**Kick-off: tracked drilling rig with pipe handler**

Drilling contractors who sink geothermal boreholes want a rig that turns a rod string inside a casing string and adds pipes to both without a hand touching them. We build to order, one contractor at a time, 12 rigs a year. We are a steel fabricator with a machine shop. Our saw takes 6 m, and our boring mill travels 1.6 m.

**Pipes, as the contractors own them**
- Casing: 152.4 mm by 3,000 mm, 95 kg. Its joints take 25 kNm.
- Rod: 88.9 mm by 3,000 mm, 49 kg, API NC26 thread. Its joints take 7 kNm.

**Drilling**
- Carry at least 180 m of each string on board. The handler must be good for 200 kg.
- Pull 160 kN and push 70 kN over at least 7 m, so that two joined lengths come out at once.
- Turn casing with 34 kNm and rods with 10 kNm, for the larger strings some buyers will add. Top speeds are 40 and 140 rpm.
- Draw stuck casing with 250 kN.
- Flush with water at 40 bar, or with air from the contractor's compressor.

**Getting there**
- No more than 27 t without pipes, and 3 m wide for our standing road permit.
- No more than 4 m high on its own tracks when travelling, and about 12 m at work.
- Climb 25 % with full racks, and travel at 2.5 km/h on the flat.

**Conditions**
- Outdoors, from -15 to 45 °C, in mud and cuttings.
- 24 V electrics.
- Guarding and emergency stops to EN 16228. The driller stands away from the hole.

**Money**
Works cost must stay under €450,000, for a selling price near €650,000. At 12 a year, no tooling will pay for itself. Spend on what wears or carries torque, and keep the rest to what we cut and weld every day.

# The design

**What the hole asks of the machine**

1. **Load cases.** Sixty casings and sixty rods weigh 60 × (95 + 49) = 8.6 t, or 85 kN, so much of the 160 kN pull is there for friction. I size the feed for 180 kN up and 80 kN down, and the heads for 38 and 12 kNm. The other cases are the lying mast, stuck casing, and full racks on a slope.

**Two strings on one axis**

2. **Two heads, one above the other.** A single head would have to drill each length twice. The rod head's 88.9 mm drive tube passes through the casing head's 120 mm spindle bore. The rod head slides 300 mm on two 80 mm guide rods, so each string can be joined separately.

3. **Three pinions round one wheel.** The wheel has 68 teeth of module 6, and the pinions have 17. At 38 kNm each mesh carries 38 / 3 / 0.204 = 62 kN. On an 80 mm face that is about 580 MPa at the tooth root, with a form factor of 4.5. One pinion would see over 1,700 MPa, too much even for case-hardened steel. Flank pressure is tighter: about 475 × √(62,100 / (80 × 102) × 1.25) = 1,460 MPa against some 1,500, before load factors, so the gears' life at full torque has to be worked out before release. Gears are case-hardened 16MnCr5. Both heads share housings, spindles, gears and bearings and differ mainly in their motors, which the cost aim demands.

4. **Torque held to the joints.** Reliefs limit today's strings to 25 and 7 kNm. Bought saver subs take the thread wear. They are made up harder than their own string's joints and locked by dog screws, so a pipe joint lets go first.

5. **Cuttings leave sideways.** They rise between casing and rod, pass six ports in a 42CrMo4 tube, and enter a fixed pot with packings. An elbow leads the flow forward and up to an open outlet. With air flushing that would rain stones on the crew, so a hose must lead on from there to a skip; its hang over 8 m of travel has to be worked out.

**Eight metres of travel in a twelve-metre mast**

6. **Cylinder and chains.** A direct 8 m cylinder with a 110 mm rod would buckle at about 233 kN, too close to 180. A toothed rack would have to be joined from short lengths, and would stand open to cuttings. So a 150/110 cylinder of 4 m stroke moves a sheave block inside the mast, and leaf chains double its travel. Pulling needs 360 kN / 17,670 mm² = 204 bar. The extended rod buckles at about 880 kN, as gland and block both run in the mast's tube. Two 347 kN chains share each strand, a factor of 3.9.

7. **Mast.** It is a 300 × 300 × 12 tube in S355, in two lengths of 5,190 mm to suit the saw. The pull acts 650 mm from its centre: 117 kNm / 1.22 million mm³ = 96 MPa in the tube, plus 13 MPa of direct pressure. The carriage runs on two 80 × 25 rails with polyamide pads. Full torque and pull together press a pad with about 6 MPa.

8. **It lies back between the racks.** A fixed mast can't meet 4 m. Two 140 mm cylinders act 1.11 m from the pivot when it lies, and give 1,090 kNm at 320 bar. An estimated 8 t of mast and heads, 4 m out, needs 314 kNm. The heads travel above the engine housing, behind the racks.

9. **Stuck casing pulls against the ground.** Two 100 mm cylinders lift the clamps with 300 kN at 191 bar. The mast slides up to 600 mm in its cradle to set its foot down, so the vertical force goes into the ground. A tipping moment of about 300 × 0.65 = 195 kNm remains, which the tube carries up to the cradle at 160 MPa.

**Pipes that touch each other**

10. **A rack on each side.** Each holds eleven layers of six, so 66 pipes or 198 m. Swinging bars part the layers. The casing posts are solid 100 × 60 bar, because a full rack leans on them on a slope.

11. **An arm for each rack.** One arm would have to cross the mast to reach the second rack. Arms on the mast would shift whenever it slides in its cradle. So each stands on a deck pedestal. A 200 kg pipe at 2.4 m makes 4.7 kNm, and the arm itself an estimated 4.4. The swing cylinder gives 12 kNm at its shortest lever.

12. **Magnet first, jaws second.** Six casings fill 914 of 920 mm, so no finger fits between them. A magnet lifts the pipe out, and then two grippers close.

13. **Clamps and breakout.** Cylinders of 125 mm press toothed dies with 390 kN. The top clamp turns 25° with up to 59 kNm. The dies should hold about 47 kNm on a casing if their teeth grip with a coefficient of 0.6, which is to be tested. Its joint's 25 needs 25 / (4 × 255 × 0.0762) = 0.32.

**Moving, power and hoses**

14. **Tracks.** Bought drives give 24 kNm each at a radius of 277 mm, or 173 kN together. Loaded to 33.7 t on 25 %, the rig needs about 112 kN with rolling resistance.

15. **Engine.** In first speed the heads take 62 and 69 kW at full torque. With hydraulic losses that is about 175 kW, so I choose 205 kW. Three 100 cm³ load-sensing pumps feed valve banks with a section for each job.

16. **Hoses.** Six 38 mm hoses, a signal cable and the flushing hose climb the mast and roll over in a carrier of 340 mm radius. Loose loops would whip over 8 m.

17. **Stops.** The guard's gate is interlocked. Buttons on pedestal, guard and radio console drop two contactors in series, and lock valves then hold the cylinders. Left to coast, the spindles would run on, so the heads' spools block their motors' oil when they centre, with shock and suction valves at the ports. The model's valve bank doesn't list these spools and valves yet, and must. Even a dead stop from top speed loads the joints backward only with the string's wave resistance times its speed: 84 Nms × 16.8 rad/s = 1.4 kNm in the rods, and 515 × 4.8 = 2.5 kNm in the casing. The controller makes the joints up to 5 and 18 kNm, so they stay tight.

**Making twelve a year**

- Frame, arms, racks and mast: sawn hollow section and cut S355 plate, welded. We make no castings, as patterns wouldn't pay.
- Pin bores: finished in line after welding. Cradle cheek and raising lug are separate plates, so that each fits the 1.6 m mill.
- Head housings: flame-cut plate, with bearing seats bored after welding.
- Spindles and subs: turned 42CrMo4. Pins are also induction hardened and ground.
- Housing, doors and tanks: S235 sheet, cut and folded, with the housing on a frame of hollow section.
- Bought: track chains, rollers and drives, cylinders, motors, pumps, bearings, chains and controls.

**Building and servicing it**

1. Weld, bore and paint the frame, mast, carriage and racks.
2. Fit tracks, jacks, tanks, engine, valves and controls to the frame, then the housing with its doors.
3. Build the heads on the bench. A shim under each upper cap sets 0.1 mm of end play.
4. Fit the raising cylinders and racks. Bolt the cradle's gibs round the mast's saddle, then pin the cradle to the tower, upright.
5. Lower the feed cylinder in from the crown, then fit carriage, heads, clamps and guard.
6. Fit arms, hoses and cables.

In service, shims and packers take up pad wear, packings sit behind bolted covers, and each chain has 150 mm of take-up.

**Check against the brief**

| Target | Verdict |
|---|---|
| 180 m of each string | Met: 198 m |
| Handler 200 kg | Swing torque is enough, 12 kNm against 9.1; the rest of the arm to be load-tested |
| 160 / 70 kN over 7 m | Met: 180 / 80 kN over 8 m |
| 34 / 10 kNm | Met at the heads: 38 / 12. Today's pipes are held to 25 / 7, and larger strings need their own savers |
| 40 / 140 rpm | Met: 46 / 160 in second speed |
| Draw casing with 250 kN | Cylinders give 300 kN, with the foot on the ground; the dies' grip to be tested |
| Water at 40 bar, or air | Pump and manifold are rated for the water, and the air inlet for 35 bar; leak test to follow |
| 27 t | Met: 24.2 t without pipes |
| 3 m wide | Met: 2.63 m over the front jack pads, but only with the racks' bars swung in; raised, they reach 3.1 m |
| 4 m high on tracks | Met: 3.61 m over the discharge outlet's cup, with the racks' bars swung in |
| About 12 m at work | Met to the crown, 12.0 m; missed at the top of the feed, where the hose carrier rises to 13.8 m. Question to the buyer: does that suit his sites? If not, the hoses need another way up |
| 25 % slope | Drive force met, 173 kN against 112; grip and stability to be tested |
| 2.5 km/h | Met: 2.9 km/h |
| -15 to 45 °C | To be tested, above all cooling at 45 °C, and pads and packings in mud and cuttings |
| 24 V | Met: two 12 V batteries in series, and a 24 V alternator of 100 A for 45 A at most |
| EN 16228 | Missed until a switch at each rack cuts off the arms' valves and, with air flushing, a hose keeps the outlet's stones off the crew; the rest to be assessed. By radio the driller can stand away from the hole, but his console is drawn only 1.27 m from it, so a safe place has to be laid down |
| €450,000 | Not costed, so bought units, steel and hours have still to be priced; shared head parts, plate weldments and bought hydraulics serve it |

Weak spots, which stay open:
- On a loader bed higher than 0.39 m, the rig passes 4 m overall. The buyer must tell us how high his is.
- Stress is high at the port tube's holes and at the ring screws in the clamp plates, about 250 to 260 MPa by estimate. Both need a fatigue sum before release, and strain gauges on the first rig.
- No hand touches a pipe, but the racks' bars have no drive, so someone must swing them by hand between layers, with a hooked pole for the top ones at 2.9 m. That puts hands under the arm and its pipe, so a lockable switch at each rack must first cut off the arms' valves, with both arms upright ahead of the racks.
- If only a stone under its middle bears the mast's foot, the lifting cylinders' peak force brings the foot close to yield, so it needs ribs or a thicker plate.
- The spindles have no parking brake, so after a stop they can still creep as oil leaks past their motors. They need a brake or a lock.

**Hands in the racks, stones in the air**

None of these changes is in the model that follows. The arms' switches, whose seats and cables have to be worked out, and the outlet's hose hold up its release, as do the mast's foot, the heads' spools and valves, the spindles' lock, the driller's safe place and the sums still open; another way up for the mast's hoses waits for the buyer's answer.

design.py (build123d, millimetres) builds the pieces and their assembly, and ends with product, the parts list, where each made piece names the folder of its shop programs. Its other words: bodies: what moves as one, the first standing still; joins: how the copies of a body hold; joints: a tree, each at 0 in the pose drawn; stops: copies that meet at the end of a range; loops: pins that close a linkage; couples: gears, screws, belts and cables; cables: drawn only; order: each copy with the way it comes from, and how far; show: about six seconds of the product at work; beside: lies by the product; slings: cloth or cord fast to two bodies; yearly: how many are made in a year; spec: the ratings, loads, sizes and flows of such a product; drives: what moves each axis; tools: tool points with their payload; tolerances: datums, sizes and fits that matter, by piece. Part 1 of 9:

FILE: design.py
"""Crawler drilling rig for geothermal boreholes, with a double rotary head and two pipe handling arms.

The drill axis is x = y = 0. The engine lies toward +x, the casing rack toward -y ("near"), the rod rack toward +y ("far").
Of every pair of units the near one comes first; of the two heads, the casing head.
"""
import math
from functools import cache

from build123d import *


X, Y, Z = Vector(1, 0, 0), Vector(0, 1, 0), Vector(0, 0, 1)
ADD, CUT = Mode.ADD, Mode.SUBTRACT
SIDES = (-1, 1)

# Fits and holes
RUN, PRESS, SEAT, SPIGOT_PLAY = 0.06, 0.06, 0.03, 0.2  # off a running shaft, on a pressed one, on a small bearing's seat or a dowel, and off a cap's spigot
CLEAR = {3: 3.4, 6: 6.6, 8: 9, 10: 11, 12: 13.5, 16: 17.5, 20: 22}
PITCH = {3: 0.5, 6: 1, 8: 1.25, 10: 1.5, 12: 1.75, 16: 2, 20: 2.5, 24: 1.5, 30: 3.5}  # M24 is the fine thread of the oil plugs
PIN_FLANGE_T, PIN_EAR = 8, 10  # a pin's flange, and how far outside the shank its bolt stands
BARREL_FLOOR, BARREL_GLAND = 20, 50  # of a hydraulic cylinder

# Pipes: 2 3/8 inch API IF rods and 6 inch casings
PIPE_L, PIPE_THREAD = 3000, 80
CASING_D, ROD_D = 152.4, 88.9
ROD_PIN_D, ROD_TAPER, ROD_PIN_LENGTH = 73, 1 / 6, 76  # API NC26, which is 2 3/8 IF: at the shoulder, on the diameter, and its length

# Frame
FRONT_X, TAIL_X, HALF_WIDTH = 1000, 7500, 1250
DECK_Z, DECK_T, DECK_L = 950, 15, 1300
SKIRT_T, SKIRT_Z, APRON_Z = 8, 820, 560
SKIRT_SEAMS = (3950, 4700)  # the laser's table takes 3 m
DECK_HALF = HALF_WIDTH - SKIRT_T
CROSS, CROSS_WALL, CROSS_PITCH, CROSS_COUNT = 100, 8, 650, 9
BEAM_W, BEAM_H, BEAM_WALL, BEAM_L, BEAM_Y = 200, 300, 15, 5700, 520
BEAM_TOP = DECK_Z - DECK_T - CROSS
BEAM_BOTTOM = BEAM_TOP - BEAM_H

# Tracks
TRACK_Y, AXLE_Z, SPROCKET_X = 950, 460, 4910
LINK_PITCH, RUN_LINKS, WHEEL_LINKS, LINK_HALF, LINK_BUSH_D = 171, 19, 10, 40, 46
TRACK_SPAN = RUN_LINKS * LINK_PITCH
IDLER_X = SPROCKET_X - TRACK_SPAN
LINK_PIN_R = LINK_PITCH / 2 / math.sin(math.pi / WHEEL_LINKS)
TREAD_R, SPROCKET_R = LINK_PIN_R - LINK_HALF, LINK_PIN_R + 13
SHOE_W, SHOE_L, SHOE_T, GROUSER_H = 500, 164, 12, 22
TRACK_BOX, TRACK_BOX_X, TRACK_BOX_L, TRACK_BOX_Z = 300, 2500, 2080, 525
TRACK_PLATE_T, DRIVE_PLATE_T, SPROCKET_T = 15, 30, 40
TRACK_HALF = TRACK_BOX / 2 + TRACK_PLATE_T
ROLLER_D, ROLLER_XS = 130, range(2040, 4561, 280)
ROLLER_Z = AXLE_Z - TREAD_R + ROLLER_D / 2
TRACK_PLATE_TOP, BULKHEAD_T = 150, 30
# From the idler's axis: its yoke slides between guide bars, against a spring unit that is bolted in and butts on the bulkhead
RECOIL, YOKE_HALF, YOKE_BACK, RECOIL_BOLT_XS, RECOIL_BACK = 80, 45, 325, (470, 570), TRACK_BOX_X - IDLER_X - BULKHEAD_T
YOKE_GUIDE, YOKE_GUIDE_X = (345, 30, 25), -15
GREASE_X, GREASE_BOLTS = 300, [(-65, 0), (65, 0)]
DRIVE_PILOT, DRIVE_PCD, HUB_D, SPROCKET_PCD, DRIVE_BOLT_COUNT = 260, 320, 300, 350, 16
DRIVE_PLATE_HALF, DRIVE_PLATE_L, DRIVE_RIB_T = 225, 600, 25
AXLE_BEAM, AXLE_BEAM_XS = 200, (2620, 4100)
LASHING_XS, SKID_XS = (2365, 4405), (2720, 3900)

# Jacks
JACK_D, JACK_BORE, JACK_ROD, JACK_BOTTOM, JACK_TOP = 150, 120, 100, 460, 1290
JACK_UP, JACK_DOWN = 320, 380
JACK_FACE, JACK_SEAT_T, JACK_Z = 90, 30, 685
JACK_BOLTS = [(y, z) for y in (-100, 100) for z in (-99, -33, 33, 99)]
FRONT_JACK_Y, REAR_JACK_X = 1115, 6010
DIAPHRAGM_T, DIAPHRAGM_PLAY, DIAPHRAGM_YS = 20, 1, (FRONT_JACK_Y - 110, FRONT_JACK_Y + 110)  # in the front beam, behind both edges of each jack's seat
REAR_JACK_Y = BEAM_Y + BEAM_W / 2 + JACK_SEAT_T + JACK_FACE
PAD, PAD_T, PAD_BOLT_R = 400, 25, 85

# Mast, its cradle and its tower
MAST, MAST_WALL, MAST_X, MAST_BOTTOM, MAST_TOP, HEIGHT = 300, 12, 650, 820, 11200, 12000
MAST_FACE, MAST_BACK = MAST_X - MAST / 2, MAST_X + MAST / 2
RAIL_W, RAIL_T, RAIL_Y, RAIL_BOTTOM, RAIL_L = 80, 25, 150, 360, 5600
MAST_CHEEK_T, FOOT_Z, FOOT_T = 20, 220, 50
DUMP, SADDLE_T, SADDLE_HALF, SADDLE_BOTTOM = 600, 25, 185, 2130  # the mast slides down in its cradle until the foot stands on the ground
GIB_L, GIB_ZS, GIB_LIP, GIB_BACK, GIB_YS, GIB_PLAY = 490, (2130, 2930, 3730), 25, 10, (157, 222), 0.6  # a side, as the saddle is left as rolled
GIB_X, GIB_DEPTH, GIB_BOLT_Y, GIB_BOLT_ZS = MAST_BACK - GIB_LIP, GIB_LIP + SADDLE_T + GIB_BACK, 203, range(45, 446, 80)
CRADLE_BOTTOM, CRADLE_TOP = 1850, GIB_ZS[-1] + GIB_L
CRADLE_X, CRADLE_INNER, CRADLE_T, CRADLE_SEAM = GIB_X + GIB_DEPTH + SADDLE_T, 165, 25, 3430
CRADLE_GUSSET_T, CRADLE_GUSSET_ZS = 15, range(85, GIB_L, 160)  # behind each gib, between its bolts
CHAIN_GUIDE_Y, CHAIN_GUIDE_Z = 80, 3900  # the chain lugs pass between these blocks
DUMP_X, DUMP_SEAT_Z, DUMP_SEAT_T, DUMP_FLANGE_T, DUMP_BARREL_L = 930, 3480, 80, 50, 790
DUMP_EYE_Z, DUMP_EYE_W, DUMP_PIN_D, DUMP_BOLTS = 5050, 100, 60, [(x, y) for x in (-40, 40) for y in (-95, 95)]
TOWER_INNER, TOWER_T = 191, 25
MAST_PIVOT, RAISE_BASE, RAISE_EYE = (1060, 2050), (1570, 1050), (1150, 3800)
# The raising cylinders end their own stroke with the mast upright and with it lying, so neither rest takes their stall force
RAISE_OPEN, RAISE_STROKE, RAISE_NECK, RAISE_PISTON = math.dist(RAISE_BASE, RAISE_EYE), 1244, 70, 60
RAISE_EYE_W, RAISE_PIN_D, MAST_PIN_D, MAST_BUSH_D, MAST_BUSH_L, CRADLE_BOSS_D = 164, 120, 100, 120, 100, 160
RAISE_Y = (RAISE_EYE_W + 0.5) / 2
REST_T, REST_Z, TOWER_BEARERS = 60, 700, 2
SADDLE_TOP, DOUBLER_EAR, DOUBLER_TAPER, DUMP_LUG_FOOT = CRADLE_TOP + DUMP, 225, 90, 200  # above the saddle a doubler carries the dump lugs, and ears on which the lying mast rests
PROP_X, PROP_Y, PROP, PROP_WALL, PROP_CAP_T, PROP_PAD_T, PROP_SCREWS = 4640, 198, (100, 60), 8, 20, 30, [(-30, 0), (30, 0)]  # the transport rest, behind the racks' walls
PROP_TOP, DOUBLER_EAR_Z = sum(MAST_PIVOT) - MAST_BACK - SADDLE_T, MAST_PIVOT[1] + PROP_X - MAST_PIVOT[0]
PROP_CAP_Z, PROP_PAD_FLOOR, PROP_PAD_BORE, PROP_TIE_Z, PROP_CROSS_X = PROP_TOP - PROP_PAD_T - PROP_CAP_T, 8, 22, 2080, 4680

# Feed: a cylinder inside the mast moves a block of two sheaves, and leaf chains double its travel
FEED_DOWN, FEED_UP = 3900, 4100
CHAIN_T, CHAIN_W, CHAIN_Y = 30, 68, 39  # two leaf chains BL1066 side by side: the plates' height, the pins' length, and each chain's middle
OUTER_STRAND_X, BLOCK_PITCH_R = 456, 112
MAST_SHEAVE_X = (OUTER_STRAND_X + MAST_X + BLOCK_PITCH_R) / 2
MAST_PITCH_R = MAST_SHEAVE_X - OUTER_STRAND_X
SHEAVE_W, SHEAVE_GROOVE, CROWN_SHEAVE_Z, FOOT_SHEAVE_Z = 161, CHAIN_W + 4, 11720, 520
SHEAVE_BEARING, RACE_HALF = (100, 150, 67), 81  # SL04 5020, two in each sheave, and the outer ends of their inner rings
BLOCK_PIN_D, BLOCK_INNER = SHEAVE_BEARING[0], RACE_HALF + 0.5
FEED_EYE_Z, FEED_BARREL_L = 11360, 4190
BLOCK_Z, BLOCK_SHEAVES, BLOCK_T, BLOCK_L, BLOCK_GUIDE_T = 5100, (-200, -480), 25, 690, 30
ANCHOR_X, ANCHOR_ZS, ANCHOR_BLOCK_H = MAST_X - BLOCK_PITCH_R, (760, 11495), 100
ANCHOR_DOWELS, ANCHOR_DOWEL, ANCHOR_BOLTS = [(0, -22), (0, 22)], (25, 50), [(36, -22), (36, 22)]  # the dowels take the chains' pull
ANCHOR_D, ANCHOR_HEAD_L, ANCHOR_SHANK, TENSIONER_SHANK, TAKE_UP, ANCHOR_NUT_H = 30, 80, 50, 330, 150, 25.6
LUG_ZS, LUG_L = (6020, 7230), 120
TENSIONER_Z = LUG_L / 2 + ANCHOR_NUT_H + TAKE_UP  # a nut on each side of the lug

# Carriage and lifter: both run on the rails behind the same pads and keepers
SLIDE_X, SLIDE_T, SLIDE_HALF, SLIDE_INNER, SLIDE_REAR = 390, 25, 340, 203, 580
SLIDE_BACK, SLIDE_OUTER = SLIDE_X + SLIDE_T, SLIDE_INNER + SLIDE_T
SHOE_PAD_L, SHOE_BOLT_Z, KEEPER_X, KEEPER_T, KEEPER_W, SLIDE_PLAY, PAD_LIP = 250, 60, 520.5, 40, 40, 0.5, 20.5
KEEPER_BOLT_ZS = (-95, -42, 42, 95)
SHIM_T, PACKER_T = 3, 5  # beside and behind each wear pad: chosen at assembly, to take up the welding and later the wear
PAD_Y = SLIDE_INNER - SHIM_T
CARRIAGE_BOTTOM, CARRIAGE_TOP, CARRIAGE_PADS = 5800, 7660, (5945, 7305)
LIFTER_BOTTOM, LIFTER_TOP, LIFTER_PADS, LIFT = 400, 1470, (550, 1325), 400
SHELF_Z = 6740

# Rotary heads: three pinions round one wheel
CASING_HEAD_Z, ROD_HEAD_Z, SHIFT = 6240, 7050, 300
HEAD_PLATE_T, HEAD_WALL_H, LID_T = 40, 199, 39  # wall and lid are ground on both faces, from 200 and 40 plate
HEAD_H = HEAD_PLATE_T + HEAD_WALL_H + LID_T
SPOT_FACE, CAP_SHIM_T = 0.9, 1  # the lower cap's seat is faced after welding; the shim under the upper cap is chosen for 0.1 of end play
HEAD_FRONT, HEAD_REAR, HEAD_HALF = -370, 360, 400
MODULE, WHEEL_TEETH, PINION_TEETH, BACKLASH, WHEEL_W = 6, 68, 17, 0.25, 80
GEAR_CENTRES, MOTOR_ANGLES = MODULE * (WHEEL_TEETH + PINION_TEETH) / 2, (90, 180, 270)
SPINDLE_BORE, JOURNAL_D, COLLAR_D, SPINDLE_END, SPINDLE_PCD = 120, 200, 270, 50, 160
BEARING_D, NEEDLE_W, SEAL_W, NEEDLE_Z = 250, 50, 15, -17  # NA4840 C3, as both rings are pressed
THRUST_BORE, THRUST_D, THRUST_W, THRUST_Z = 220, 270, 37, 43  # 81144: it passes loosely over the journal
O_RING_SEAT, SPINDLE_CHAMFER, CAP_GROOVE = (131, 2.3), 4, (14, 5.4, 3.2)  # ISO 3601: diameter and depth; a corner seat; place, width and depth
MOTOR_RING_SEAT, LID_GROOVE_W, LID_GROOVE_OFF = 133, 4, 8
POT_SEAL_D, TUBE_SEAL_W, PACKING_SQUEEZE, SEAL_COVER_T, GLAND_T, GLAND_BORE = 190, 15, 2, 12, 25, 92
CAP_SPIGOT, CAP_D, CAP_T, CAP_PCD = 280, 334, 35, 308
PINION_JOURNAL, PINION_BEARING_D, PINION_RELIEF, PINION_FOOT_W, PINION_TOP_W = 70, 100, 86, 40, 30  # NKIA5914 below and NA4914 above
PINION_SEAT_D, PINION_JOURNAL_D, PINION_Z, LID_LIP = 99.985, 70.02, 10, 2
MOTOR_PILOT, MOTOR_BOLT, MOTOR_FLANGE_T = 125, 68, 20
SPLINES, SPLINE_BORE, SPLINE_D, SPLINE_W = 8, 46, 54, 9  # ISO 14
KEY_W, KEY_H, KEY_L, KEY_DEPTH, KEY_POCKET_R = 63, 32, 80, 20, 10  # DIN 6885 B
WHEEL_KEYWAY, SHOULDER_D = COLLAR_D / 2 + 12.4, 290
OIL_PLUG_D, OIL_PLUG_AT, SIGHT_GLASS_AT = 24, (-215, 190), (-100, 110)  # DIN 910; the oil stands at the wheel's teeth
NIPPLE_ANGLE, NIPPLE_Z, GREASE_WAY_D = 30, -18.5, 5  # each cap's bearings are greased between seal and needles
GUIDE_X, GUIDE_Y, GUIDE_D, GUIDE_BUSH_D, GUIDE_BUSH_L, BRACKET_T, END_CAP_T = 290, 280, 80, 96, 38, 30, 10
BRACKET_ZS = (CASING_HEAD_Z - BRACKET_T, CASING_HEAD_Z + HEAD_H + 0.5, ROD_HEAD_Z - BRACKET_T, ROD_HEAD_Z + HEAD_H + SHIFT)
SHIFT_X, SHIFT_BOLT_Y, SHIFT_BARREL_D, SHIFT_BORE, SHIFT_ROD, SHIFT_GUSSET_Y = 310, 75, 115, 100, 56, 35  # it bears the feed's whole pull on the rods
LID_SCREWS = [(x, s * y) for s in SIDES for x, y in ((-345, 110), (-300, 235), (-225, 375), (-60, 378), (60, 378), (205, 375), (215, 175))]
LID_DOWEL, LID_DOWELS = (20, 60), [(x, s * 378) for s in SIDES for x in (-170, 155)]  # they pass the upper guide bushes' thrust from lid to wall
LID_DOWEL_SEAT, LID_DOWEL_FIT = LID_DOWEL[0] - SEAT / 2, LID_DOWEL[0] + SEAT  # reamed together
# Each pinion's upper bearing is greased through the groove in its outer ring, from a nipple in a notch of the lid; the front one points past the discharge cup
LID_NIPPLE_ANGLES, LID_NIPPLE_REACH, LID_NOTCH_W, LID_WAY_D = (90, 150, 270), 114, 44, 6.8
HOOP_AT, HOOP_FOOT, HOOP_FOOT_ANGLE, HOOP_FOOT_SCREWS = (-325, 170), (104, 60, 20), 65, [(-38, 0), (38, 0)]  # the hoop comes off for the front motor
SWIVEL_BOLTS, SWIVEL_FOOT = [(215, -35), (215, 35)], -SPINDLE_END - SPOT_FACE
ADAPTER_T, DRIVE_FLANGE_T, DRIVE_FLANGE_D, DRIVE_FLANGE_PCD, ROD_FLANGE_T = 55, 35, 330, 280, 40
ADAPTER_LIP, FLANGE_SPIGOT, FLANGE_SPIGOT_H, ADAPTER_RECESS, TUBE_SOCKET, DRIVE_DOWEL = 6, 230, 5, 22, 10, (20, 60)  # these centre the tube on the spindle
ADAPTER_Z = CASING_HEAD_Z + SPOT_FACE - SPINDLE_END - ADAPTER_T
CASING_SAVER_Z, CASING_SAVER_L, ROD_SAVER_Z, ROD_SAVER_L, SUB_L, DRIVE_TUBE_WALL = 4685, 195, 4470, 200, 150, 15
CASING_SAVER_D, SAVER_BELL_D = 176, 215
CASING_SUB_D, CASING_SUB_BORE, ROD_SUB_BORE = 168, 115, 40
CASING_TUBE_D = 150  # the nearest stock tube
PORT_TUBE_D, PORT_TUBE_WALL, PORT_TUBE_Z, PORT_D, PORT_STEPS = 170, 25, 5470, 40, (-15, 45, 105)  # the thick length inside the pot, and its rows of ports from the outlet
TUBE_CHROME = 0.05  # the tubes that packings run on are ground under size by this much a side, and hard-chromed back up to it
# Straight threads bear on nose and shoulder at once. Each saver is made up once, at 38 and 10 kNm, and locked by dog screws in its sub's pilot.
# Reliefs in the head valve block then hold the strings to what their joints take: 25 kNm on the 152.4 casing and 7 kNm on NC26. So a saver never lets go first
CASING_THREAD, CASING_SUB_THREAD, ROD_SUB_THREAD = (140, 6, 68), (150, 6, 54), (72, 6, 58)  # diameter, pitch, length; right-hand
PILOT_DS, PILOT_L, SAVER_SCREW_ANGLES = (141, 62), 24, (range(0, 360, 60), range(0, 360, 90))
SAVER_SCREW, SAVER_DOG = (12, 20), (8.5, 6)  # ISO 4028: the screw, and its dog point
POT_Z, POT_D, POT_H, POT_LID_H, OUTLET_Z, OUTLET_D = 5545, 300, 335, 180, 5795, 100
POT_END_D, POT_COVER_PCD = 230, 210

# Clamps
CLAMP_ZS, CLAMP_BLOCK, CLAMP_PLATE_T, CLAMP_HOLE = (550, 920, 1232), 190, 20, 380
CLAMP_IN, CLAMP_OUT, CLAMP_BOLT_AT, DIE_OPEN, CLAMP_STROKE = 250, 540, (65, 460), 165, 155
CLAMP_KEY, CLAMP_KEY_L, CLAMP_KEY_Y, CLAMP_KEY_SCREWS = 30, 160, 290, [(-50, 0), (50, 0)]  # through both plates into the cylinder, they take its thrust
CLAMP_SHIM_T = 1  # over and under each cylinder: chosen at assembly, to take up the welding
CLAMP_POCKET = CLAMP_BLOCK + 2 * CLAMP_SHIM_T
CLAMP_HALF = CLAMP_POCKET / 2 + CLAMP_PLATE_T
CLAMP_WALL_T, CLAMP_WALL_X, CLAMP_WALL_END, CLAMP_RAM_D = 25, CLAMP_BLOCK / 2 + 0.5, 490, 120
DIE_T, DIE_LEAVES, DIE_W, DIE_BACK, DIE_BOLTS = 30, 3, 140, 68, [(-42, 50), (42, 50)]
DIE_VEE, DIE_FLANK, DIE_PITCH, DIE_TOOTH = 100, (18, 81), 9, 3.5  # for 76 to 178 mm; other pipes take other dies
DIE_GROOVE, DIE_GROOVE_ANGLE, DIE_GROOVE_ZS = 2.5, 60, (7, 14.5, 22)  # across the teeth, with the flat side up
DIE_HALF = DIE_T * DIE_LEAVES / 2
RING_Z, RING_H, RING_OUTER_PCD, RING_INNER_PCD = CLAMP_ZS[1] + CLAMP_HALF, 80, 520, 435
OUTER_RING_H, RING_HOLES = 62, 16  # four of the drive's dowels in each ring, reamed through it into its plate, take the breakout cylinder's side load
EAR_TOP, EAR_T = CLAMP_ZS[2] + CLAMP_HALF, 40
BREAKOUT, BREAKOUT_Y, BREAKOUT_ANCHOR_X, STUD_SHOULDER, STUD_EYE, STUD_D = 25, -380, 700, 35, 70, 70
LIFT_X, LIFT_Y, LIFT_BOLT_X = 490, 300, 90

# Guard
GUARD_TUBE, GUARD_WALL, GUARD_FRONT, GUARD_REAR, GUARD_Y, GUARD_BOTTOM, GUARD_TOP = 40, 3, -350, 560, 595, 380, 1810
GUARD_INNER = GUARD_Y - GUARD_TUBE / 2
MESH_PITCH, MESH_WIRE, SOCKET_HOLE, CAP_HEAD_HOLE = 40, 4, 27, 11
INTERLOCK_X, TONGUE_Y, TONGUE_BASE_T = -286, 480, 14
GATE_HALF, WING_L, WING_BOTTOM, WING_TOP = GUARD_INNER - 4, 110, 600, 1480

# Hoses, by their outsides, and their carrier
SUCTION_D, AIR_D, TRUNK_D, FLUSH_D, MAIN_D, TRACK_D, JACK_HOSE_D, LINE_D, SIGNAL_D, BATTERY_D = 116, 70, 50, 50, 38, 30, 20, 14, 8, 14
CARRIER_Y, CARRIER_W, CARRIER_DEPTH, CARRIER_T, CARRIER_PITCH = -413, 330, 150, 1.5, 260
CARRIER_FRONT, CARRIER_REAR, CARRIER_ARCH_Z = -20, 660, 11355
CARRIER_R, CARRIER_X = (CARRIER_REAR - CARRIER_FRONT) / 2, (CARRIER_REAR + CARRIER_FRONT) / 2
MOVING_END_Z, FIXED_END_Z, CARRIER_BOLT_Z, CARRIER_BOLT_Y = 8530, 8060, 50, 125
TROUGH_T, TROUGH_W, UPPER_TROUGH_Z = 3, 346, 10180
HOSE_LANES, SIGNAL_LANE, FLUSH_LANE = range(140, -76, -43), -101, -135  # six hoses, a cable and the flushing hose lie side by side, from the deck to the carriage
HOSE_X, HOSE_LOW_X, HOSE_Y, HOSE_BRACKET_Z, STRAP_T, STRAP_W = 1027, 828, -315, 6620, 2, 30
HOSE_RUN = [(HOSE_X, 0, 3200), (HOSE_X, 0, 5270), (HOSE_LOW_X + SADDLE_T, 0, 5520), (HOSE_LOW_X + SADDLE_T, 0, 5850), (HOSE_LOW_X, HOSE_Y, 6500), (HOSE_LOW_X, HOSE_Y, 6750), (700, HOSE_Y, 7480)]
STRAP_ZS, TIE_ZS, TIE_D = (DUMP_EYE_Z, HOSE_BRACKET_Z), (4340, 4810, 5200, 5980, 6280), 3
# What goes to the mast's foot is strapped to a stay on the tower, bows over the pivot to a stay on the cradle, and hangs from there in a loop that follows dump and lifter
HOSE_STAY, HOSE_STAY_ZS, BOW_X, LOOP_BEND = (204, 50, 12), (1700, 1900), 876, 200
FOOT_LANES = {"stop loop": 328, "breakout": 342, "lifter": 358, "casing clamp": 374, "rod clamp": 390, "breakout clamp": 406}

# Handling arms, drawn raised: u along x and w along z from the swing pin, with the slew axis upright
ARM_Y, ARM_PIVOT, TRUNNION = 900, (1085, 1885), (500, 1720)
PEDESTAL_INNER, PEDESTAL_T, PEDESTAL_BASE_T = 90, 15, 12
PEDESTAL_BOLTS = [(x, y) for x in (1060, 1250, 1450) for y in (-135, 135)]
ARM_INNER, ARM_PLATE_T, ARM_WALL, ARM_BOSS_D, ARM_BOSS_L = 60, 12, 8, 100, 178
SLEW_U, SEAT_W, SEAT_T, SWING_EYE = -1400, 290, 20, (-1345, 120)
ACTUATOR_H, BOOM_FOOT_T = 185, 20
ACTUATOR_BOLTS = [(u, y) for u in (-65, 65) for y in (-35, 35)]
BOOM_BOLTS = [(u, y) for u in (-30, 30) for y in (-72, 72)]
BOOM_DEPTH, BOOM_W, BOOM_LEAN, WRIST_ALONG, WRIST_OFF, FORK_T = 140, 100, 22, 1635, 50, 12
WRIST_BUSH_L = 80
GRIP_REACH, GRIP_A, GRIP_BACK = 270, 500, 1630  # wrist pin to the pipe's axis, to each gripper, and to the pipe's lower end
GRIP_BEAM_W, GRIP_BEAM_H, GRIP_BEAM_WALL, GRIP_BEAM_N, GRIP_CHEEK_T, GRIP_PAD_T = 80, 60, 6, 70, 8, 12
GRIP_BLOCK_N = GRIP_BEAM_N + GRIP_BEAM_H / 2 + GRIP_PAD_T
GRIP_BLOCK_H, JAW_Y, JAW_T, JAW_W, JAW_OPEN, FINGER_T = 70, 85, 20, 130, 94, 20
JAW_PIVOT_Y, LEVER_W, MAGNET_A, MAGNET_L, MAGNET_TURN, MAGNET_SWIVEL_H = 55, 76, -100, 260, 25, 44
GRIP_BOLTS = [(a, y) for a in (-48, 48) for y in (-61, 61)]
JAW_BOLTS, JAW_N = [(-25, 66), (25, 66)], GRIP_BLOCK_N + GRIP_BLOCK_H / 2
PITCH_BASE, PITCH_EYE = (85, -1450), (80, -680)  # from the wrist pin: toward the pipe, and along boom and beam
SLEW_R = math.hypot(ARM_PIVOT[0] + SLEW_U, ARM_Y)
SLEW_IN = math.degrees(math.atan2(ARM_Y, -ARM_PIVOT[0] - SLEW_U))  # brings the raised pipe onto the drill axis
BOOM_FOOT_W = SEAT_W + SEAT_T + ACTUATOR_H
BOOM_FOOT_U = SLEW_U + SLEW_R - GRIP_REACH - WRIST_ALONG * math.sin(math.radians(BOOM_LEAN)) - WRIST_OFF * math.cos(math.radians(BOOM_LEAN))
ARM_TILTS, BEAM_TILTS = (37, 34), (6.5, 9)
SWING, SLEW_RANGE, BEAM_RANGE = 129, (-18, 80), (2, 65)  # with the magnet's swivel, which turns the pipe parallel to its layer, these reach the 66 places of each rack
SWING_PAST = 1.5  # beyond raised: the magnet's shoes draw back from the pipe before the arm slews away

# Racks
POST_XS, POST_W, POST_D, POST_WALL, SILL_WALL, BEARER_WALL = (2010, 3865), 100, 60, 8, 5, 10
OUTER_POST_Y, INNER_POST_Y, RACK_TOPS = 1235, 255, (3050, 2800)
SILL_H, SILL_END_L, SILL_RING_XS = 120, 110, (2500, 3420)
RACK_Z = DECK_Z + SILL_H
WALL_X, WALL_DEPTH, WALL_T, RACK_OUTSIDE, RIB_T = 4650, 200, 5, 1245, 8
BEARER_IN, BEARER_OUT = INNER_POST_Y + POST_D / 2, OUTER_POST_Y - POST_D / 2
BAY_YS = (BEARER_OUT, 1015)  # the outer side of each stack; the rods lie further in, so that the open jaws pass the separators' rungs
CASING_WALL, ROD_WALL, FRONT_WALL = (235, 3150), (470, 2780), (250, 475, 2800)  # inner y, (outer y,) top
FRONT_WALL_X, FOOT_TAB, FOOT_TAB_T = 1470, 70, 12
FRONT_WALL_DEPTH = 160  # deeper legs would strike the brake's ram
SEPARATOR_D, SEPARATOR_L, SEPARATOR_R, SEPARATOR_OPEN = 30, 900, 60, 110
SPRING_WASHER_H = 3.7  # DIN 6796, 3.95 free: pressed to 9 kN, it holds a raised separator with 25 Nm against 8
SEPARATOR_OFFSETS = (270, 230, 190, 150, 110)
SEPARATORS = [(0, -1), (1, -1), (2, -1), (0, 1), (1, 1), (2, 1), (3, 1), (4, 1), (3, -1), (4, -1)]  # from below: length, and side of the post
SEPARATORS_DOWN, PIPE_FRONTS, PIPE_DS = 3, (1330, 1520), (CASING_D, ROD_D)
LAYERS = ([range(6)] * 3 + [range(2, 6)], [range(6)] * 4)  # the columns that are filled; a layer is emptied from the outside in, of the casings the second one first

# Engine housing
HOOD_FRONT, HOOD_MID, HOOD_REAR, HOOD_TOP = 4700, 5900, 6950, 2200
HOOD_TUBE, HOOD_WALL, HOOD_T, HOOD_SILL_T, DOOR_DEPTH, DOOR_GAP = 60, 4, 3, 12, 25, 4
HOOD_FACE = HALF_WIDTH - HOOD_T
HOOD_Y, HOOD_RAIL_Z = HOOD_FACE - HOOD_TUBE / 2, HOOD_TOP - HOOD_T - HOOD_TUBE / 2
HOOD_POST_XS = (HOOD_FRONT + HOOD_TUBE / 2, HOOD_MID, HOOD_REAR - HOOD_TUBE / 2)
HOOD_POST_L = HOOD_RAIL_Z - HOOD_TUBE / 2 - DECK_Z - HOOD_SILL_T
DOOR_Z, DOOR_H = DECK_Z + HOOD_SILL_T + DOOR_GAP, HOOD_POST_L - 2 * DOOR_GAP
DOOR_XS = ((HOOD_FRONT + HOOD_TUBE + DOOR_GAP, HOOD_MID - DOOR_GAP / 2), (HOOD_MID + DOOR_GAP / 2, HOOD_REAR - HOOD_TUBE - DOOR_GAP))
HINGE_ZS, HINGE_R, LOCK_Z, LOCK_X, LOCK_BOLT_Z = (1090, 2040), 8, DOOR_Z + DOOR_H / 2, 68, 32
HATCH, HATCH_AT = (580, 400), (5230, 1840)
HATCH_BOLTS, HATCH_HINGE_ZS = [(275, z) for z in (-120, 120)], (1745, 1935)  # it swings on its front edge once its two screws are out
LOUVRE, LOUVRE_X, BLADE_W, BLADE_PITCH, BLADE_ANGLE, LOUVRE_DEPTH = (800, 840), 6450, 80, 60, 45, 60  # 0.44 m2 of each rear door is open
HOOD_SILL_BOLTS, HOOD_SILL_Y = (4830, 5760, 6760), 1165
ROOF_BOLT_YS, RIVET_NUT_D, RIVET_NUT_L = (-1000, 1000), 11, 17
INTAKE, INTAKE_AT, ROOF_OPENING_AT = (320, 250, 180), (6360, -625), (5450, -340)
ROOF_PLUGS, ROOF_PLUG_D, AERIAL_AT = [(5750, -230), (6240, -1150), (6320, 135), (6645, 135), (6390, 800)], 40, (5650, -1075)

# Bent tubes and rods: diameter, corners, bend radius and wall
HOSE_HOOP = (25, [(0, 0), (0, 490), (205, 490), (205, 0)], 50, 3)
HEAD_HOOP = (50, [(-HOOP_AT[1], 0), (-HOOP_AT[1], 420), (HOOP_AT[1], 420), (HOOP_AT[1], 0)], 100, 5)
GRAB_RAIL = (25, [(0, 0), (0, 100), (730, 100), (730, 0)], 50)
TAIL_HOOP = (40, [(0, 0), (0, 780), (200, 780), (400, 520), (400, 0)], 80, 4)
SEPARATOR_RODS = [(SEPARATOR_D, [(0, 0), (rung, 0), (rung, SEPARATOR_L)], SEPARATOR_R) for rung in (offset + POST_W / 2 - POST_WALL for offset in SEPARATOR_OFFSETS)]

# Power pack
ENGINE_AT, ENGINE_FEET, CRANK_Z, BELL_Y = (6500, -230), [(x, y) for x in (-280, 280) for y in (-380, 380)], 380, 620
BELL_D, BELL_PILOT, BELL_PILOT_L, BELL_PCD, BELL_BOLT_COUNT = 451, 409.58, 5, 428.62, 12  # flywheel housing SAE J617 No. 3
PUMP_SEATS, PUMP_BOLT, SPLITTER_L = [(-190, 0), (190, 0), (0, 260)], 90.5, 180  # SAE C two-bolt flanges
UNIT_FOOT_T = 12
TANK, TANK_T, TANK_X, TANK_YS = (800, 850, 720), 5, 5200, (-200, 680)
FILLER_X, FILTER_AT, FILTER_D, FUEL_PORT_D, FUEL_PORT_Y, FUEL_PORT_ZS, SUCTION_PORT_D, SUCTION_Z, TANK_FITTING_L = 4950, (5400, 900), 160, 60, 100, (120, 620), 120, 400, 20
TANK_FEET = [(x, y) for x in (-435, 435) for y in (-300, 300)]
COOLER_AT, EXHAUST_AT, UREA_AT, CABINET_AT, BATTERY_ATS = (6450, -1035), (5850, -320), (5860, 440), (5240, -1000), ((5775, -910), (5775, 910))
COOLER, SHIELD, SHIELD_X = (830, 190, 1100), (400, 300, 960), 5670
FAN_Y, FAN_Z, FAN_D, FAN_GAP = -610, 560, 700, 12  # on the engine; the gap at the tips leaves room for its rubber mounts
PLENUM_DEPTH, SHROUD_L, SHROUD_T = 50, 65, 3  # three quarters of the blades' depth run in the shroud's ring
BANK_ATS, BANK_SECTIONS, BANK_PITCH, BANK_H = ((5930, 20), (2560, 0), (3300, 0), (4210, 0)), 8, 45, 150
WATER_PUMP_AT, FOAM_PUMP_AT, LUBRICATOR_AT, AIR_VALVE_AT, MANIFOLD_AT = (7200, -720), (7220, 500), (7320, -1105), (7100, -1105), (7400, 0)
DAMPER_AT, DAMPER_THREAD = (85, -135, 780), 42
UNIT_FEET = {"cooler": [(x, y) for x in (-445, 445) for y in (-70, 70)], "exhaust": [(x, y) for x in (-135, 135) for y in (-135, 135)], "urea": [(-135, 0), (135, 0)],
             "cabinet": [(x, y) for x in (-325, 325) for y in (-70, 70)], "battery": [(0, -195), (0, 195)], "bank": [(-210, 0), (210, 0)],
             "water": [(x, y) for x in (-170, 170) for y in (-250, 250)], "foam": [(0, -200), (0, 200)], "lubricator": [(-95, 55), (95, -55)],
             "air": [(0, -65), (0, 65)], "manifold": [(0, -175), (0, 175)]}
UNIT_PLACES = [("cooler", COOLER_AT), ("exhaust", EXHAUST_AT), ("urea", UREA_AT), ("cabinet", CABINET_AT), *(("battery", at) for at in BATTERY_ATS),
               *(("bank", at) for at in BANK_ATS), ("water", WATER_PUMP_AT), ("foam", FOAM_PUMP_AT), ("lubricator", LUBRICATOR_AT), ("air", AIR_VALVE_AT), ("manifold", MANIFOLD_AT)]
CABINET, BOARD, BOARD_AT, BOARD_T, STANDOFF_H = (600, 240, 1080), (160, 100), (-120, 860), 1.6, 10
BOARD_CORNER, PLUG_H, BOARD_HOLES = 3, 10.5, [(x, y) for x in (-75, 0, 75) for y in (-45, 45)]
BOARD_PLUGS = {"supply": (-55, -35), "valves": (55, -35), "controller": (68, 12), "lamps": (-40, 35), "stop loop": (0, 35), "pilot valve": (40, 35)}
CONTROLLER_AT, RECEIVER_AT, ISOLATOR_AT = (120, 860), (150, 600), (-150, 560)
ISOLATOR_KNOB_D, CABINET_LID_T = 60, 2
SAFETY_RELAY_AT, CONTACTORS_AT, FUSES_AT, SWITCHGEAR_H = (-185, 170), (0, 170), (185, 170), 130
CONSOLE_AT, TRIPOD_H = (-1090, 650), 800

# Screws and bolts: hexagon bolts are class 10.9, cap screws 12.9. All go in with medium thread lock.
HEX, CAP, PAN = "ISO4017", "ISO4762", "ISO7045"
SCREWS = {
    "Roller bolt": (HEX, 20, 45), "Final drive bolt": (HEX, 16, 55), "Sprocket bolt": (HEX, 16, 65), "Jack bolt": (HEX, 20, 45), "Pad bolt": (HEX, 12, 35),
    "Cradle bolt": (HEX, 16, 90), "Mast pin bolt": (HEX, 8, 16), "Anchor bolt": (HEX, 16, 45), "Crown bolt": (HEX, 8, 25), "Wear pad bolt": (HEX, 12, 60),
    "Keeper bolt": (HEX, 16, 55), "Guide rod bolt": (HEX, 16, 35), "Shift bolt": (CAP, 16, 40), "Lid screw": (CAP, 12, 60), "Motor screw": (CAP, 12, 40),
    "Adapter screw": (CAP, 20, 70), "Casing flange bolt": (HEX, 20, 70), "Swivel screw": (CAP, 20, 50), "Swivel arm screw": (CAP, 12, 35), "Pot bolt": (HEX, 16, 40),
    "Cover bolt": (HEX, 8, 20), "Head valve screw": (CAP, 12, 35), "Carrier screw": (CAP, 8, 16), "Clamp bolt": (HEX, 20, 45), "Clamp key screw": (CAP, 12, 45),
    "Die screw": (CAP, 12, 110), "Outer ring screw": (CAP, 16, 80), "Inner ring screw": (CAP, 16, 45), "Lifter bolt": (HEX, 16, 35), "Lifter rod bolt": (HEX, 20, 70),
    "Guard bolt": (HEX, 12, 20), "Arm pin bolt": (HEX, 8, 16), "Actuator screw": (CAP, 16, 45), "Boom screw": (CAP, 16, 40), "Gripper screw": (CAP, 10, 25),
    "Jaw screw": (CAP, 12, 40), "Separator bolt": (HEX, 12, 25), "Roof bolt": (HEX, 8, 16), "Lock screw": (PAN, 6, 12), "Bell bolt": (HEX, 10, 35),
    "Pump bolt": (CAP, 16, 40), "Unit bolt": (HEX, 12, 25), "Board screw": (PAN, 3, 8), "Cabinet screw": (PAN, 6, 16), "Stop screw": (CAP, 6, 12),
    "Pedestal stop screw": (CAP, 6, 25), "Lamp screw": (CAP, 8, 20),
}
# The further jobs of these screws. Their copies are counted on, job after job
SAME_SCREW = {
    "Feed pin bolt": "Mast pin bolt", "Block pin bolt": "Mast pin bolt", "Rack bolt": "Unit bolt", "Sill bolt": "Unit bolt", "Tank bolt": "Unit bolt",
    "Pedestal bolt": "Unit bolt", "Rod flange screw": "Adapter screw", "Shift rod bolt": "Adapter screw", "Cap screw": "Lid screw", "Hoop screw": "Motor screw",
    "Transport pad screw": "Cover bolt", "Stud bolt": "Lifter bolt", "Magnet screw": "Gripper screw", "Interlock screw": "Stop screw", "Hatch screw": "Lock screw",
    "Cabinet lid screw": "Cabinet screw", "Display screw": "Lamp screw",
}


# ---------------------------------------------------------------- places

def aim(at, way, across=None):
    """The place at a point whose z runs along a way."""
    return Location(Plane(at, x_dir=across, z_dir=way))


def upright(y, x=0, z=0):
    """For a plate that is drawn in side view: it stands between y and the viewer."""
    return aim((x, y, z), -Y, X)


def cheeks(inner, t, x=0, z=0, y=0):
    """The places of two such plates, one on each side of y."""
    return [upright(y - inner, x, z), upright(y + inner + t, x, z)]


def along_x(x, y=0, z=0):
    return aim((x, y, z), X, Y)


def along_y(x, y, z):
    return aim((x, y, z), Y, -X)


def ring_of(count, pcd, first=0):
    return [polar(pcd / 2, first + 360 * k / count) for k in range(count)]


def polar(r, angle):
    return r * math.cos(math.radians(angle)), r * math.sin(math.radians(angle))


def moved(spots, at):
    return [(x + at[0], y + at[1]) for x, y in spots]


def at_z(spots, z):
    return [(x, y, z) for x, y in spots]


def point(place, *local):
    return (place * Pos(*local)).position


def heading(place, way):
    return point(place, way) - place.position


def on_face(place, spots, z, under=False):
    """The places of screws whose heads bear at that z of a place, from above or from below."""
    return [place * Pos(x, y, z) * Rot(180 * under, 0, 0) for x, y in spots]


def copies(piece, places):
    return [place * piece for place in places]


# ---------------------------------------------------------------- features, for use inside BuildPart

def outline(corners, plane=Plane.XY):
    """A sketch through corners (x, y) or (x, y, radius)."""
    marks = []
    for before, corner, after in zip(corners[-1:] + corners[:-1], corners, corners[1:] + corners[:1]):
        at = Vector(corner[:2])
        back, on = (Vector(before[:2]) - at).normalized(), (Vector(after[:2]) - at).normalized()
        if len(corner) == 2:
            marks.append([at])
            continue
        r, half = corner[2], math.radians(back.get_angle(on)) / 2
        marks.append([at + back * (r / math.tan(half)), at + (back + on).normalized() * (r / math.sin(half) - r), at + on * (r / math.tan(half))])
    with BuildSketch(plane) as sketch:
        with BuildLine():
            for mark, following in zip(marks, marks[1:] + marks[:1]):
                if len(mark) == 3:
                    ThreePointArc(*mark)
                if (following[0] - mark[-1]).length > 1e-6:
                    Line(mark[-1], following[0])
        make_face()
    return sketch.sketch


def oblong(x0, x1, y0, y1, r=0):
    return [(x, y, r) if r else (x, y) for x, y in ((x0, y0), (x1, y0), (x1, y1), (x0, y1))]


def centred(w, h, r=0, at=(0, 0)):
    return oblong(at[0] - w / 2, at[0] + w / 2, at[1] - h / 2, at[1] + h / 2, r)


def both_sides(half):
    """An outline that is symmetric about x, from its half at +y."""
    return half + [(x, -y, *r) for x, y, *r in reversed(half)]


def plate(t, corners, z=0, mode=ADD):
    extrude(outline(corners, Plane.XY.offset(z)), amount=t, dir=Z, mode=mode)


def turn(corners, mode=ADD):
    """Revolves corners (r, z) about z."""
    revolve(outline(corners, Plane.XZ), Axis.Z, mode=mode)


def block(xs, ys, zs, mode=ADD):
    with Locations((sum(xs) / 2, sum(ys) / 2, sum(zs) / 2)):
        Box(abs(xs[1] - xs[0]), abs(ys[1] - ys[0]), abs(zs[1] - zs[0]), mode=mode)


def rounds(d, starts, way, length, mode=ADD):
    with Locations(*(aim(start, way) for start in starts)):
        Cylinder(d / 2, length, align=(Align.CENTER, Align.CENTER, Align.MIN), mode=mode)


def discs(d, spots, z0, z1, mode=ADD):
    rounds(d, [(x, y, z0) for x, y in spots], Z, z1 - z0, mode)


def holes(d, spots, z0=-1, z1=300):
    if spots:
        discs(d, spots, z0, z1, CUT)


def slots(w, h, r, spots, t):
    shape = outline(centred(w, h, r)).face()
    extrude([Pos(*spot) * shape for spot in spots], amount=t, dir=Z, mode=CUT)


def tapped(d, starts, way, depth):
    """Blind threads, drilled three pitches deeper."""
    rounds(d, starts, way, depth, CUT)
    rounds(round(d - PITCH[d], 1), starts, way, depth + 3 * PITCH[d], CUT)


def pin_eye(at, d, angle=0):
    """The bore of a flanged pin, and the thread of the bolt that keeps it."""
    holes(d, [at])
    holes(8, moved([polar(d / 2 + PIN_EAR, angle)], at))


def fixture_holes(*spots):
    """They hold a plate on the mill's table."""
    holes(CLEAR[8], spots)


def box_tube(w, h, wall, length):
    """EN 10219 hollow section along z."""
    plate(length, centred(w, h, 2 * wall))
    plate(length, centred(w - 2 * wall, h - 2 * wall, wall), mode=CUT)


def round_tube(d, wall, z0, z1):
    turn(oblong(d / 2 - wall, d / 2, z0, z1))


def channel(w, leg, t, length):
    """A folded U along z: its back lies on y = 0, its legs point to +y."""
    r = 1.5 * t
    plate(length, [(-w / 2, leg), (-w / 2, 0, r + t), (w / 2, 0, r + t), (w / 2, leg), (w / 2 - t, leg), (w / 2 - t, t, r), (t - w / 2, t, r), (t - w / 2, leg)])


def bent_rod(d, corners, r, wall=0):
    """A rod or tube, bent in the xy plane."""
    with BuildLine() as path:
        FilletPolyline(*corners, radius=r)
    with BuildSketch(Plane(path.line @ 0, z_dir=path.line % 0)) as section:
        Circle(d / 2)
        if wall:
            Circle(d / 2 - wall, mode=CUT)
    sweep(section.sketch, path.line)


def flanged_pin(d, length):
    """Hardened pin, f7 in an H8 bore. Its flange stands on z = 0."""
    r, rim = (d - RUN) / 2, d / 2 + 2 * PIN_EAR
    turn([(0, -length), (r - 1, -length), (r, 2 - length), (r, 0), (rim, 0), (rim, PIN_FLANGE_T - 1), (rim - 1, PIN_FLANGE_T), (0, PIN_FLANGE_T)])
    holes(CLEAR[8], [(d / 2 + PIN_EAR, 0)], 0, PIN_FLANGE_T)


def sleeve(bore, d, length, lead=1):
    """A bush or boss with its edges broken."""
    a, b = bore / 2, d / 2
    turn([(a + lead, 0), (b - lead, 0), (b, lead), (b, length - lead), (b - lead, length), (a + lead, length), (a, length - lead), (a, lead)])


def gear_teeth(teeth, z0, z1):
    """Involute spur teeth of 20 degrees, one of them on +x."""
    pitch_r = MODULE * teeth / 2
    base_r, tip_r, root_r = pitch_r * math.cos(math.radians(20)), pitch_r + MODULE, pitch_r - 1.25 * MODULE

    def half_angle(r):
        involute = lambda a: math.tan(a) - a
        return math.degrees((math.pi * MODULE / 2 - BACKLASH) / (2 * pitch_r) + involute(math.radians(20)) - involute(math.acos(min(base_r / r, 1))))

    def fillet_at(slope):
        """Radius and angle on the curve that the hob's rounded tip leaves at the root."""
        nose = 0.2 * MODULE
        depth, flat = 1.25 * MODULE - nose, math.pi * MODULE / 4 + BACKLASH / 2 - 1.25 * MODULE * math.tan(math.radians(20)) - nose * math.tan(math.radians(35))
        along, (down, out) = depth * math.tan(math.radians(slope)), polar(nose, slope)
        return math.hypot(pitch_r - depth - down, along + out), step / 2 - math.degrees(math.atan2(along + out, pitch_r - depth - down) - (along - flat) / pitch_r)

    step = 360 / teeth
    root = [fillet_at(slope) for slope in (0, 20, 40, 52, 60, 65)]
    start_r = max(base_r, root[-1][0]) + 0.5
    flank = [(r, half_angle(r)) for r in (start_r + (tip_r - start_r) * (k / 5) ** 1.5 for k in range(6))]
    with BuildLine() as tooth:
        for way in SIDES:
            Spline(*(polar(r, way * angle) for r, angle in root + flank))
        ThreePointArc(polar(tip_r, -half_angle(tip_r)), polar(tip_r, 0), polar(tip_r, half_angle(tip_r)))
        ThreePointArc(polar(*root[0]), polar(root_r, step / 2), polar(root_r, step - root[0][1]))
    rim = Wire([Pos(0, 0, z0) * Rot(0, 0, step * k) * edge for k in range(teeth) for edge in tooth.edges()])
    extrude(Face(rim), amount=z1 - z0, dir=Z)


def splines(play):
    """The outline of a straight-sided spline; a shaft is smaller by its play."""
    tip, root, half = SPLINE_D / 2 - 3 * play, SPLINE_BORE / 2 - 1, (SPLINE_W - play) / 2
    return [tuple(Vector(x, y).rotate(Axis.Z, 360 * k / SPLINES))[:2] for k in range(SPLINES) for x, y in ((root - 1, -half), (tip, -half), (tip, half), (root - 1, half))]


def barrel(d, bore, rod, z0, z1, gland=BARREL_GLAND):
    """A hydraulic cylinder's barrel, with its gland at z1."""
    turn([(0, z0), (d / 2, z0), (d / 2, z1), (rod / 2 + 0.1, z1), (rod / 2 + 0.1, z1 - gland), (bore / 2, z1 - gland), (bore / 2, z0 + BARREL_FLOOR), (0, z0 + BARREL_FLOOR)])


def piston_rod(bore, rod, z0, z1, piston=40):
    turn([(0, z0), (bore / 2 - 0.1, z0), (bore / 2 - 0.1, z0 + piston), (rod / 2, z0 + piston), (rod / 2, z1), (0, z1)])


def cross_eye(d, bore, width):
    """A cylinder's bushed eye, along x through the origin."""
    rounds(d, [(-width / 2, 0, 0)], X, width)
    rounds(bore, [(-width, 0, 0)], X, 2 * width, CUT)


def unit_foot(kind, w, h):
    """The foot plate by which a bought unit is bolted to the deck."""
    plate(UNIT_FOOT_T, centred(w, h, 10))
    holes(CLEAR[12], UNIT_FEET[kind])

@cache
def make_screw(name):
    standard, d, length = SCREWS[name]
    with BuildPart() as p:
        discs(d, [(0, 0)], -length, 0)
        if standard == HEX:
            flats, height = {8: (13, 5.3), 10: (16, 6.4), 12: (18, 7.5), 16: (24, 10), 20: (30, 12.5)}[d]
            plate(height, ring_of(6, flats / math.cos(math.pi / 6)))
        elif standard == CAP:
            head, key = {6: (10, 5), 8: (13, 6), 10: (16, 8), 12: (18, 10), 16: (24, 14), 20: (30, 17)}[d]
            discs(head, [(0, 0)], 0, d)
            plate(d / 2, ring_of(6, key / math.cos(math.pi / 6)), d / 2, CUT)
        else:
            head, height = {3: (5.6, 2.4), 6: (12, 4.6)}[d]
            turn([(0, 0), (head / 2, 0), (head / 2, 0.45 * height), (0.3 * head, height), (0, height)])
    return p.part


@cache
def make_nut(d):
    flats, height = {6: (10, 5.2), 8: (13, 6.8), 16: (24, 14.8), ANCHOR_D: (46, ANCHOR_NUT_H)}[d]  # ISO 4032
    with BuildPart() as p:
        plate(height, ring_of(6, flats / math.cos(math.pi / 6)))
        holes(d, [(0, 0)])
    return p.part


def make_dowel(d, length):
    r = d / 2 + 0.01  # m6
    with BuildPart() as p:
        turn([(0, 0), (r - 0.5, 0), (r, 2), (r, length - 2), (r - 0.5, length), (0, length)])
    return p.part


# ---------------------------------------------------------------- frame

def rack_feet():
    """The bolts that hold both racks and their walls to the deck, and the way from each to what its tab is welded to."""
    feet = [((x + (POST_W + FOOT_TAB) / 2 - 1.6, s * y), -X) for s in SIDES for x in POST_XS for y in (350, 1100)]
    return feet + [((WALL_X - WALL_T - FOOT_TAB / 2, s * y), X) for s in SIDES for y in (560, 1100)]


UNIT_BOLTS = [spot for kind, at in UNIT_PLACES for spot in moved(UNIT_FEET[kind], at)]
TANK_BOLTS = [spot for y in TANK_YS for spot in moved(TANK_FEET, (TANK_X, y))]
SHIELD_FEET = [((SHIELD_X - FOOT_TAB / 2, EXHAUST_AT[1]), X), ((EXHAUST_AT[0], EXHAUST_AT[1] - (SHIELD[0] + FOOT_TAB) / 2), Y)]
SILL_BOLTS = [(x, s * HOOD_SILL_Y) for s in SIDES for x in HOOD_SILL_BOLTS]
DECK_THREADS = UNIT_BOLTS + SILL_BOLTS + [at for at, _ in rack_feet() + SHIELD_FEET] + TANK_BOLTS + moved(ENGINE_FEET, ENGINE_AT) + [spot for s in SIDES for spot in moved(PEDESTAL_BOLTS, (0, s * ARM_Y))]
TOWER_WAY, FRONT_WAY, MIDDLE_WAY, REAR_WAY, TRUNK_WAY, HOOD_WAY, TAIL_WAY, MAST_WAY, ARM_WAY_X = 1300, 2100, 2842, 3760, 4560, (5930, 235), (7220, 0), (1265, 320), 1245
BANK_WAY = (BANK_ATS[0][0] - 90, BANK_ATS[0][1])  # pressure and return leave the first bank downward
DECK_WINDOWS = [(TOWER_WAY, 0, 180, 350), (FRONT_WAY, 0, 220, 380), (MIDDLE_WAY, 0, 116, 300), (REAR_WAY, 0, 200, 380), (TRUNK_WAY, 0, 116, 300),
                (*HOOD_WAY, 300, 150), (*BANK_WAY, 80, 130), (*TAIL_WAY, 120, 120), (*EXHAUST_AT, 170, 170),
                *(w for s in SIDES for w in ((MAST_WAY[0], s * MAST_WAY[1], 120, 190), (ARM_WAY_X + 15, s * ARM_Y, 120, 140), (REAR_JACK_X, s * (REAR_JACK_Y + 10), 270, 220)))]


def deck_sheet(k):
    x0 = FRONT_X + k * DECK_L
    plate(DECK_T, oblong(0, DECK_L, -DECK_HALF, DECK_HALF))
    holes(12, [(x - x0, y) for x, y in DECK_THREADS if x0 < x < x0 + DECK_L])
    for x, y, w, h in DECK_WINDOWS:
        if x0 < x < x0 + DECK_L:
            plate(DECK_T, centred(w, h, 10, (x - x0, y)), mode=CUT)


def make_front_deck():
    with BuildPart() as p:
        deck_sheet(0)
    return p.part


def make_rack_deck():
    with BuildPart() as p:
        deck_sheet(1)
    return p.part


def make_middle_deck():
    with BuildPart() as p:
        deck_sheet(2)
    return p.part


def make_tank_deck():
    with BuildPart() as p:
        deck_sheet(3)
    return p.part


def make_tail_deck():
    with BuildPart() as p:
        deck_sheet(4)
    return p.part


def make_main_beam():  # bevelled under the tail
    with BuildPart() as p:
        box_tube(BEAM_W, BEAM_H, BEAM_WALL, BEAM_L)
        split(bisect_by=Plane((0, 0, BEAM_L - BEAM_H / 2), z_dir=(0, -1, 1)), keep=Keep.BOTTOM)
    return p.part


def make_front_beam():
    with BuildPart() as p:
        box_tube(BEAM_W, BEAM_H + CROSS, BEAM_WALL, 2 * DECK_HALF)
    return p.part


def make_beam_diaphragm():  # it stands on the floor against the front wall, and is welded all round, the inner one first; with a vent and drain
    with BuildPart() as p:
        w, h = (size - 2 * BEAM_WALL - DIAPHRAGM_PLAY for size in (BEAM_W, BEAM_H + CROSS))
        plate(DIAPHRAGM_T, centred(w, h, BEAM_WALL + DIAPHRAGM_PLAY))
        holes(22, [(0, 35 - h / 2)])
    return p.part


def make_cross_member():
    with BuildPart() as p:
        box_tube(CROSS, CROSS, CROSS_WALL, 2 * DECK_HALF)
    return p.part


def make_tower_bearer():  # solid, as the tower's heel stands on it
    with BuildPart() as p:
        plate(2 * DECK_HALF, centred(CROSS, CROSS))
    return p.part


def make_axle_beam():
    with BuildPart() as p:
        box_tube(AXLE_BEAM, AXLE_BEAM, BEAM_WALL, 2 * (TRACK_Y - TRACK_HALF))
    return p.part


def make_tail_plate():
    with BuildPart() as p:
        plate(SKIRT_T, oblong(-DECK_HALF, DECK_HALF, -30, 0))
    return p.part


def make_front_skirt():
    with BuildPart() as p:
        length, low, high = SKIRT_SEAMS[0] - FRONT_X, APRON_Z - DECK_Z, SKIRT_Z - DECK_Z
        plate(SKIRT_T, [(0, 0), (0, low), (300, low, 20), (530, high, 20), (length, high), (length, 0)])
    return p.part


def make_middle_skirt():
    with BuildPart() as p:
        plate(SKIRT_T, oblong(0, SKIRT_SEAMS[1] - SKIRT_SEAMS[0], SKIRT_Z - DECK_Z, 0))
    return p.part
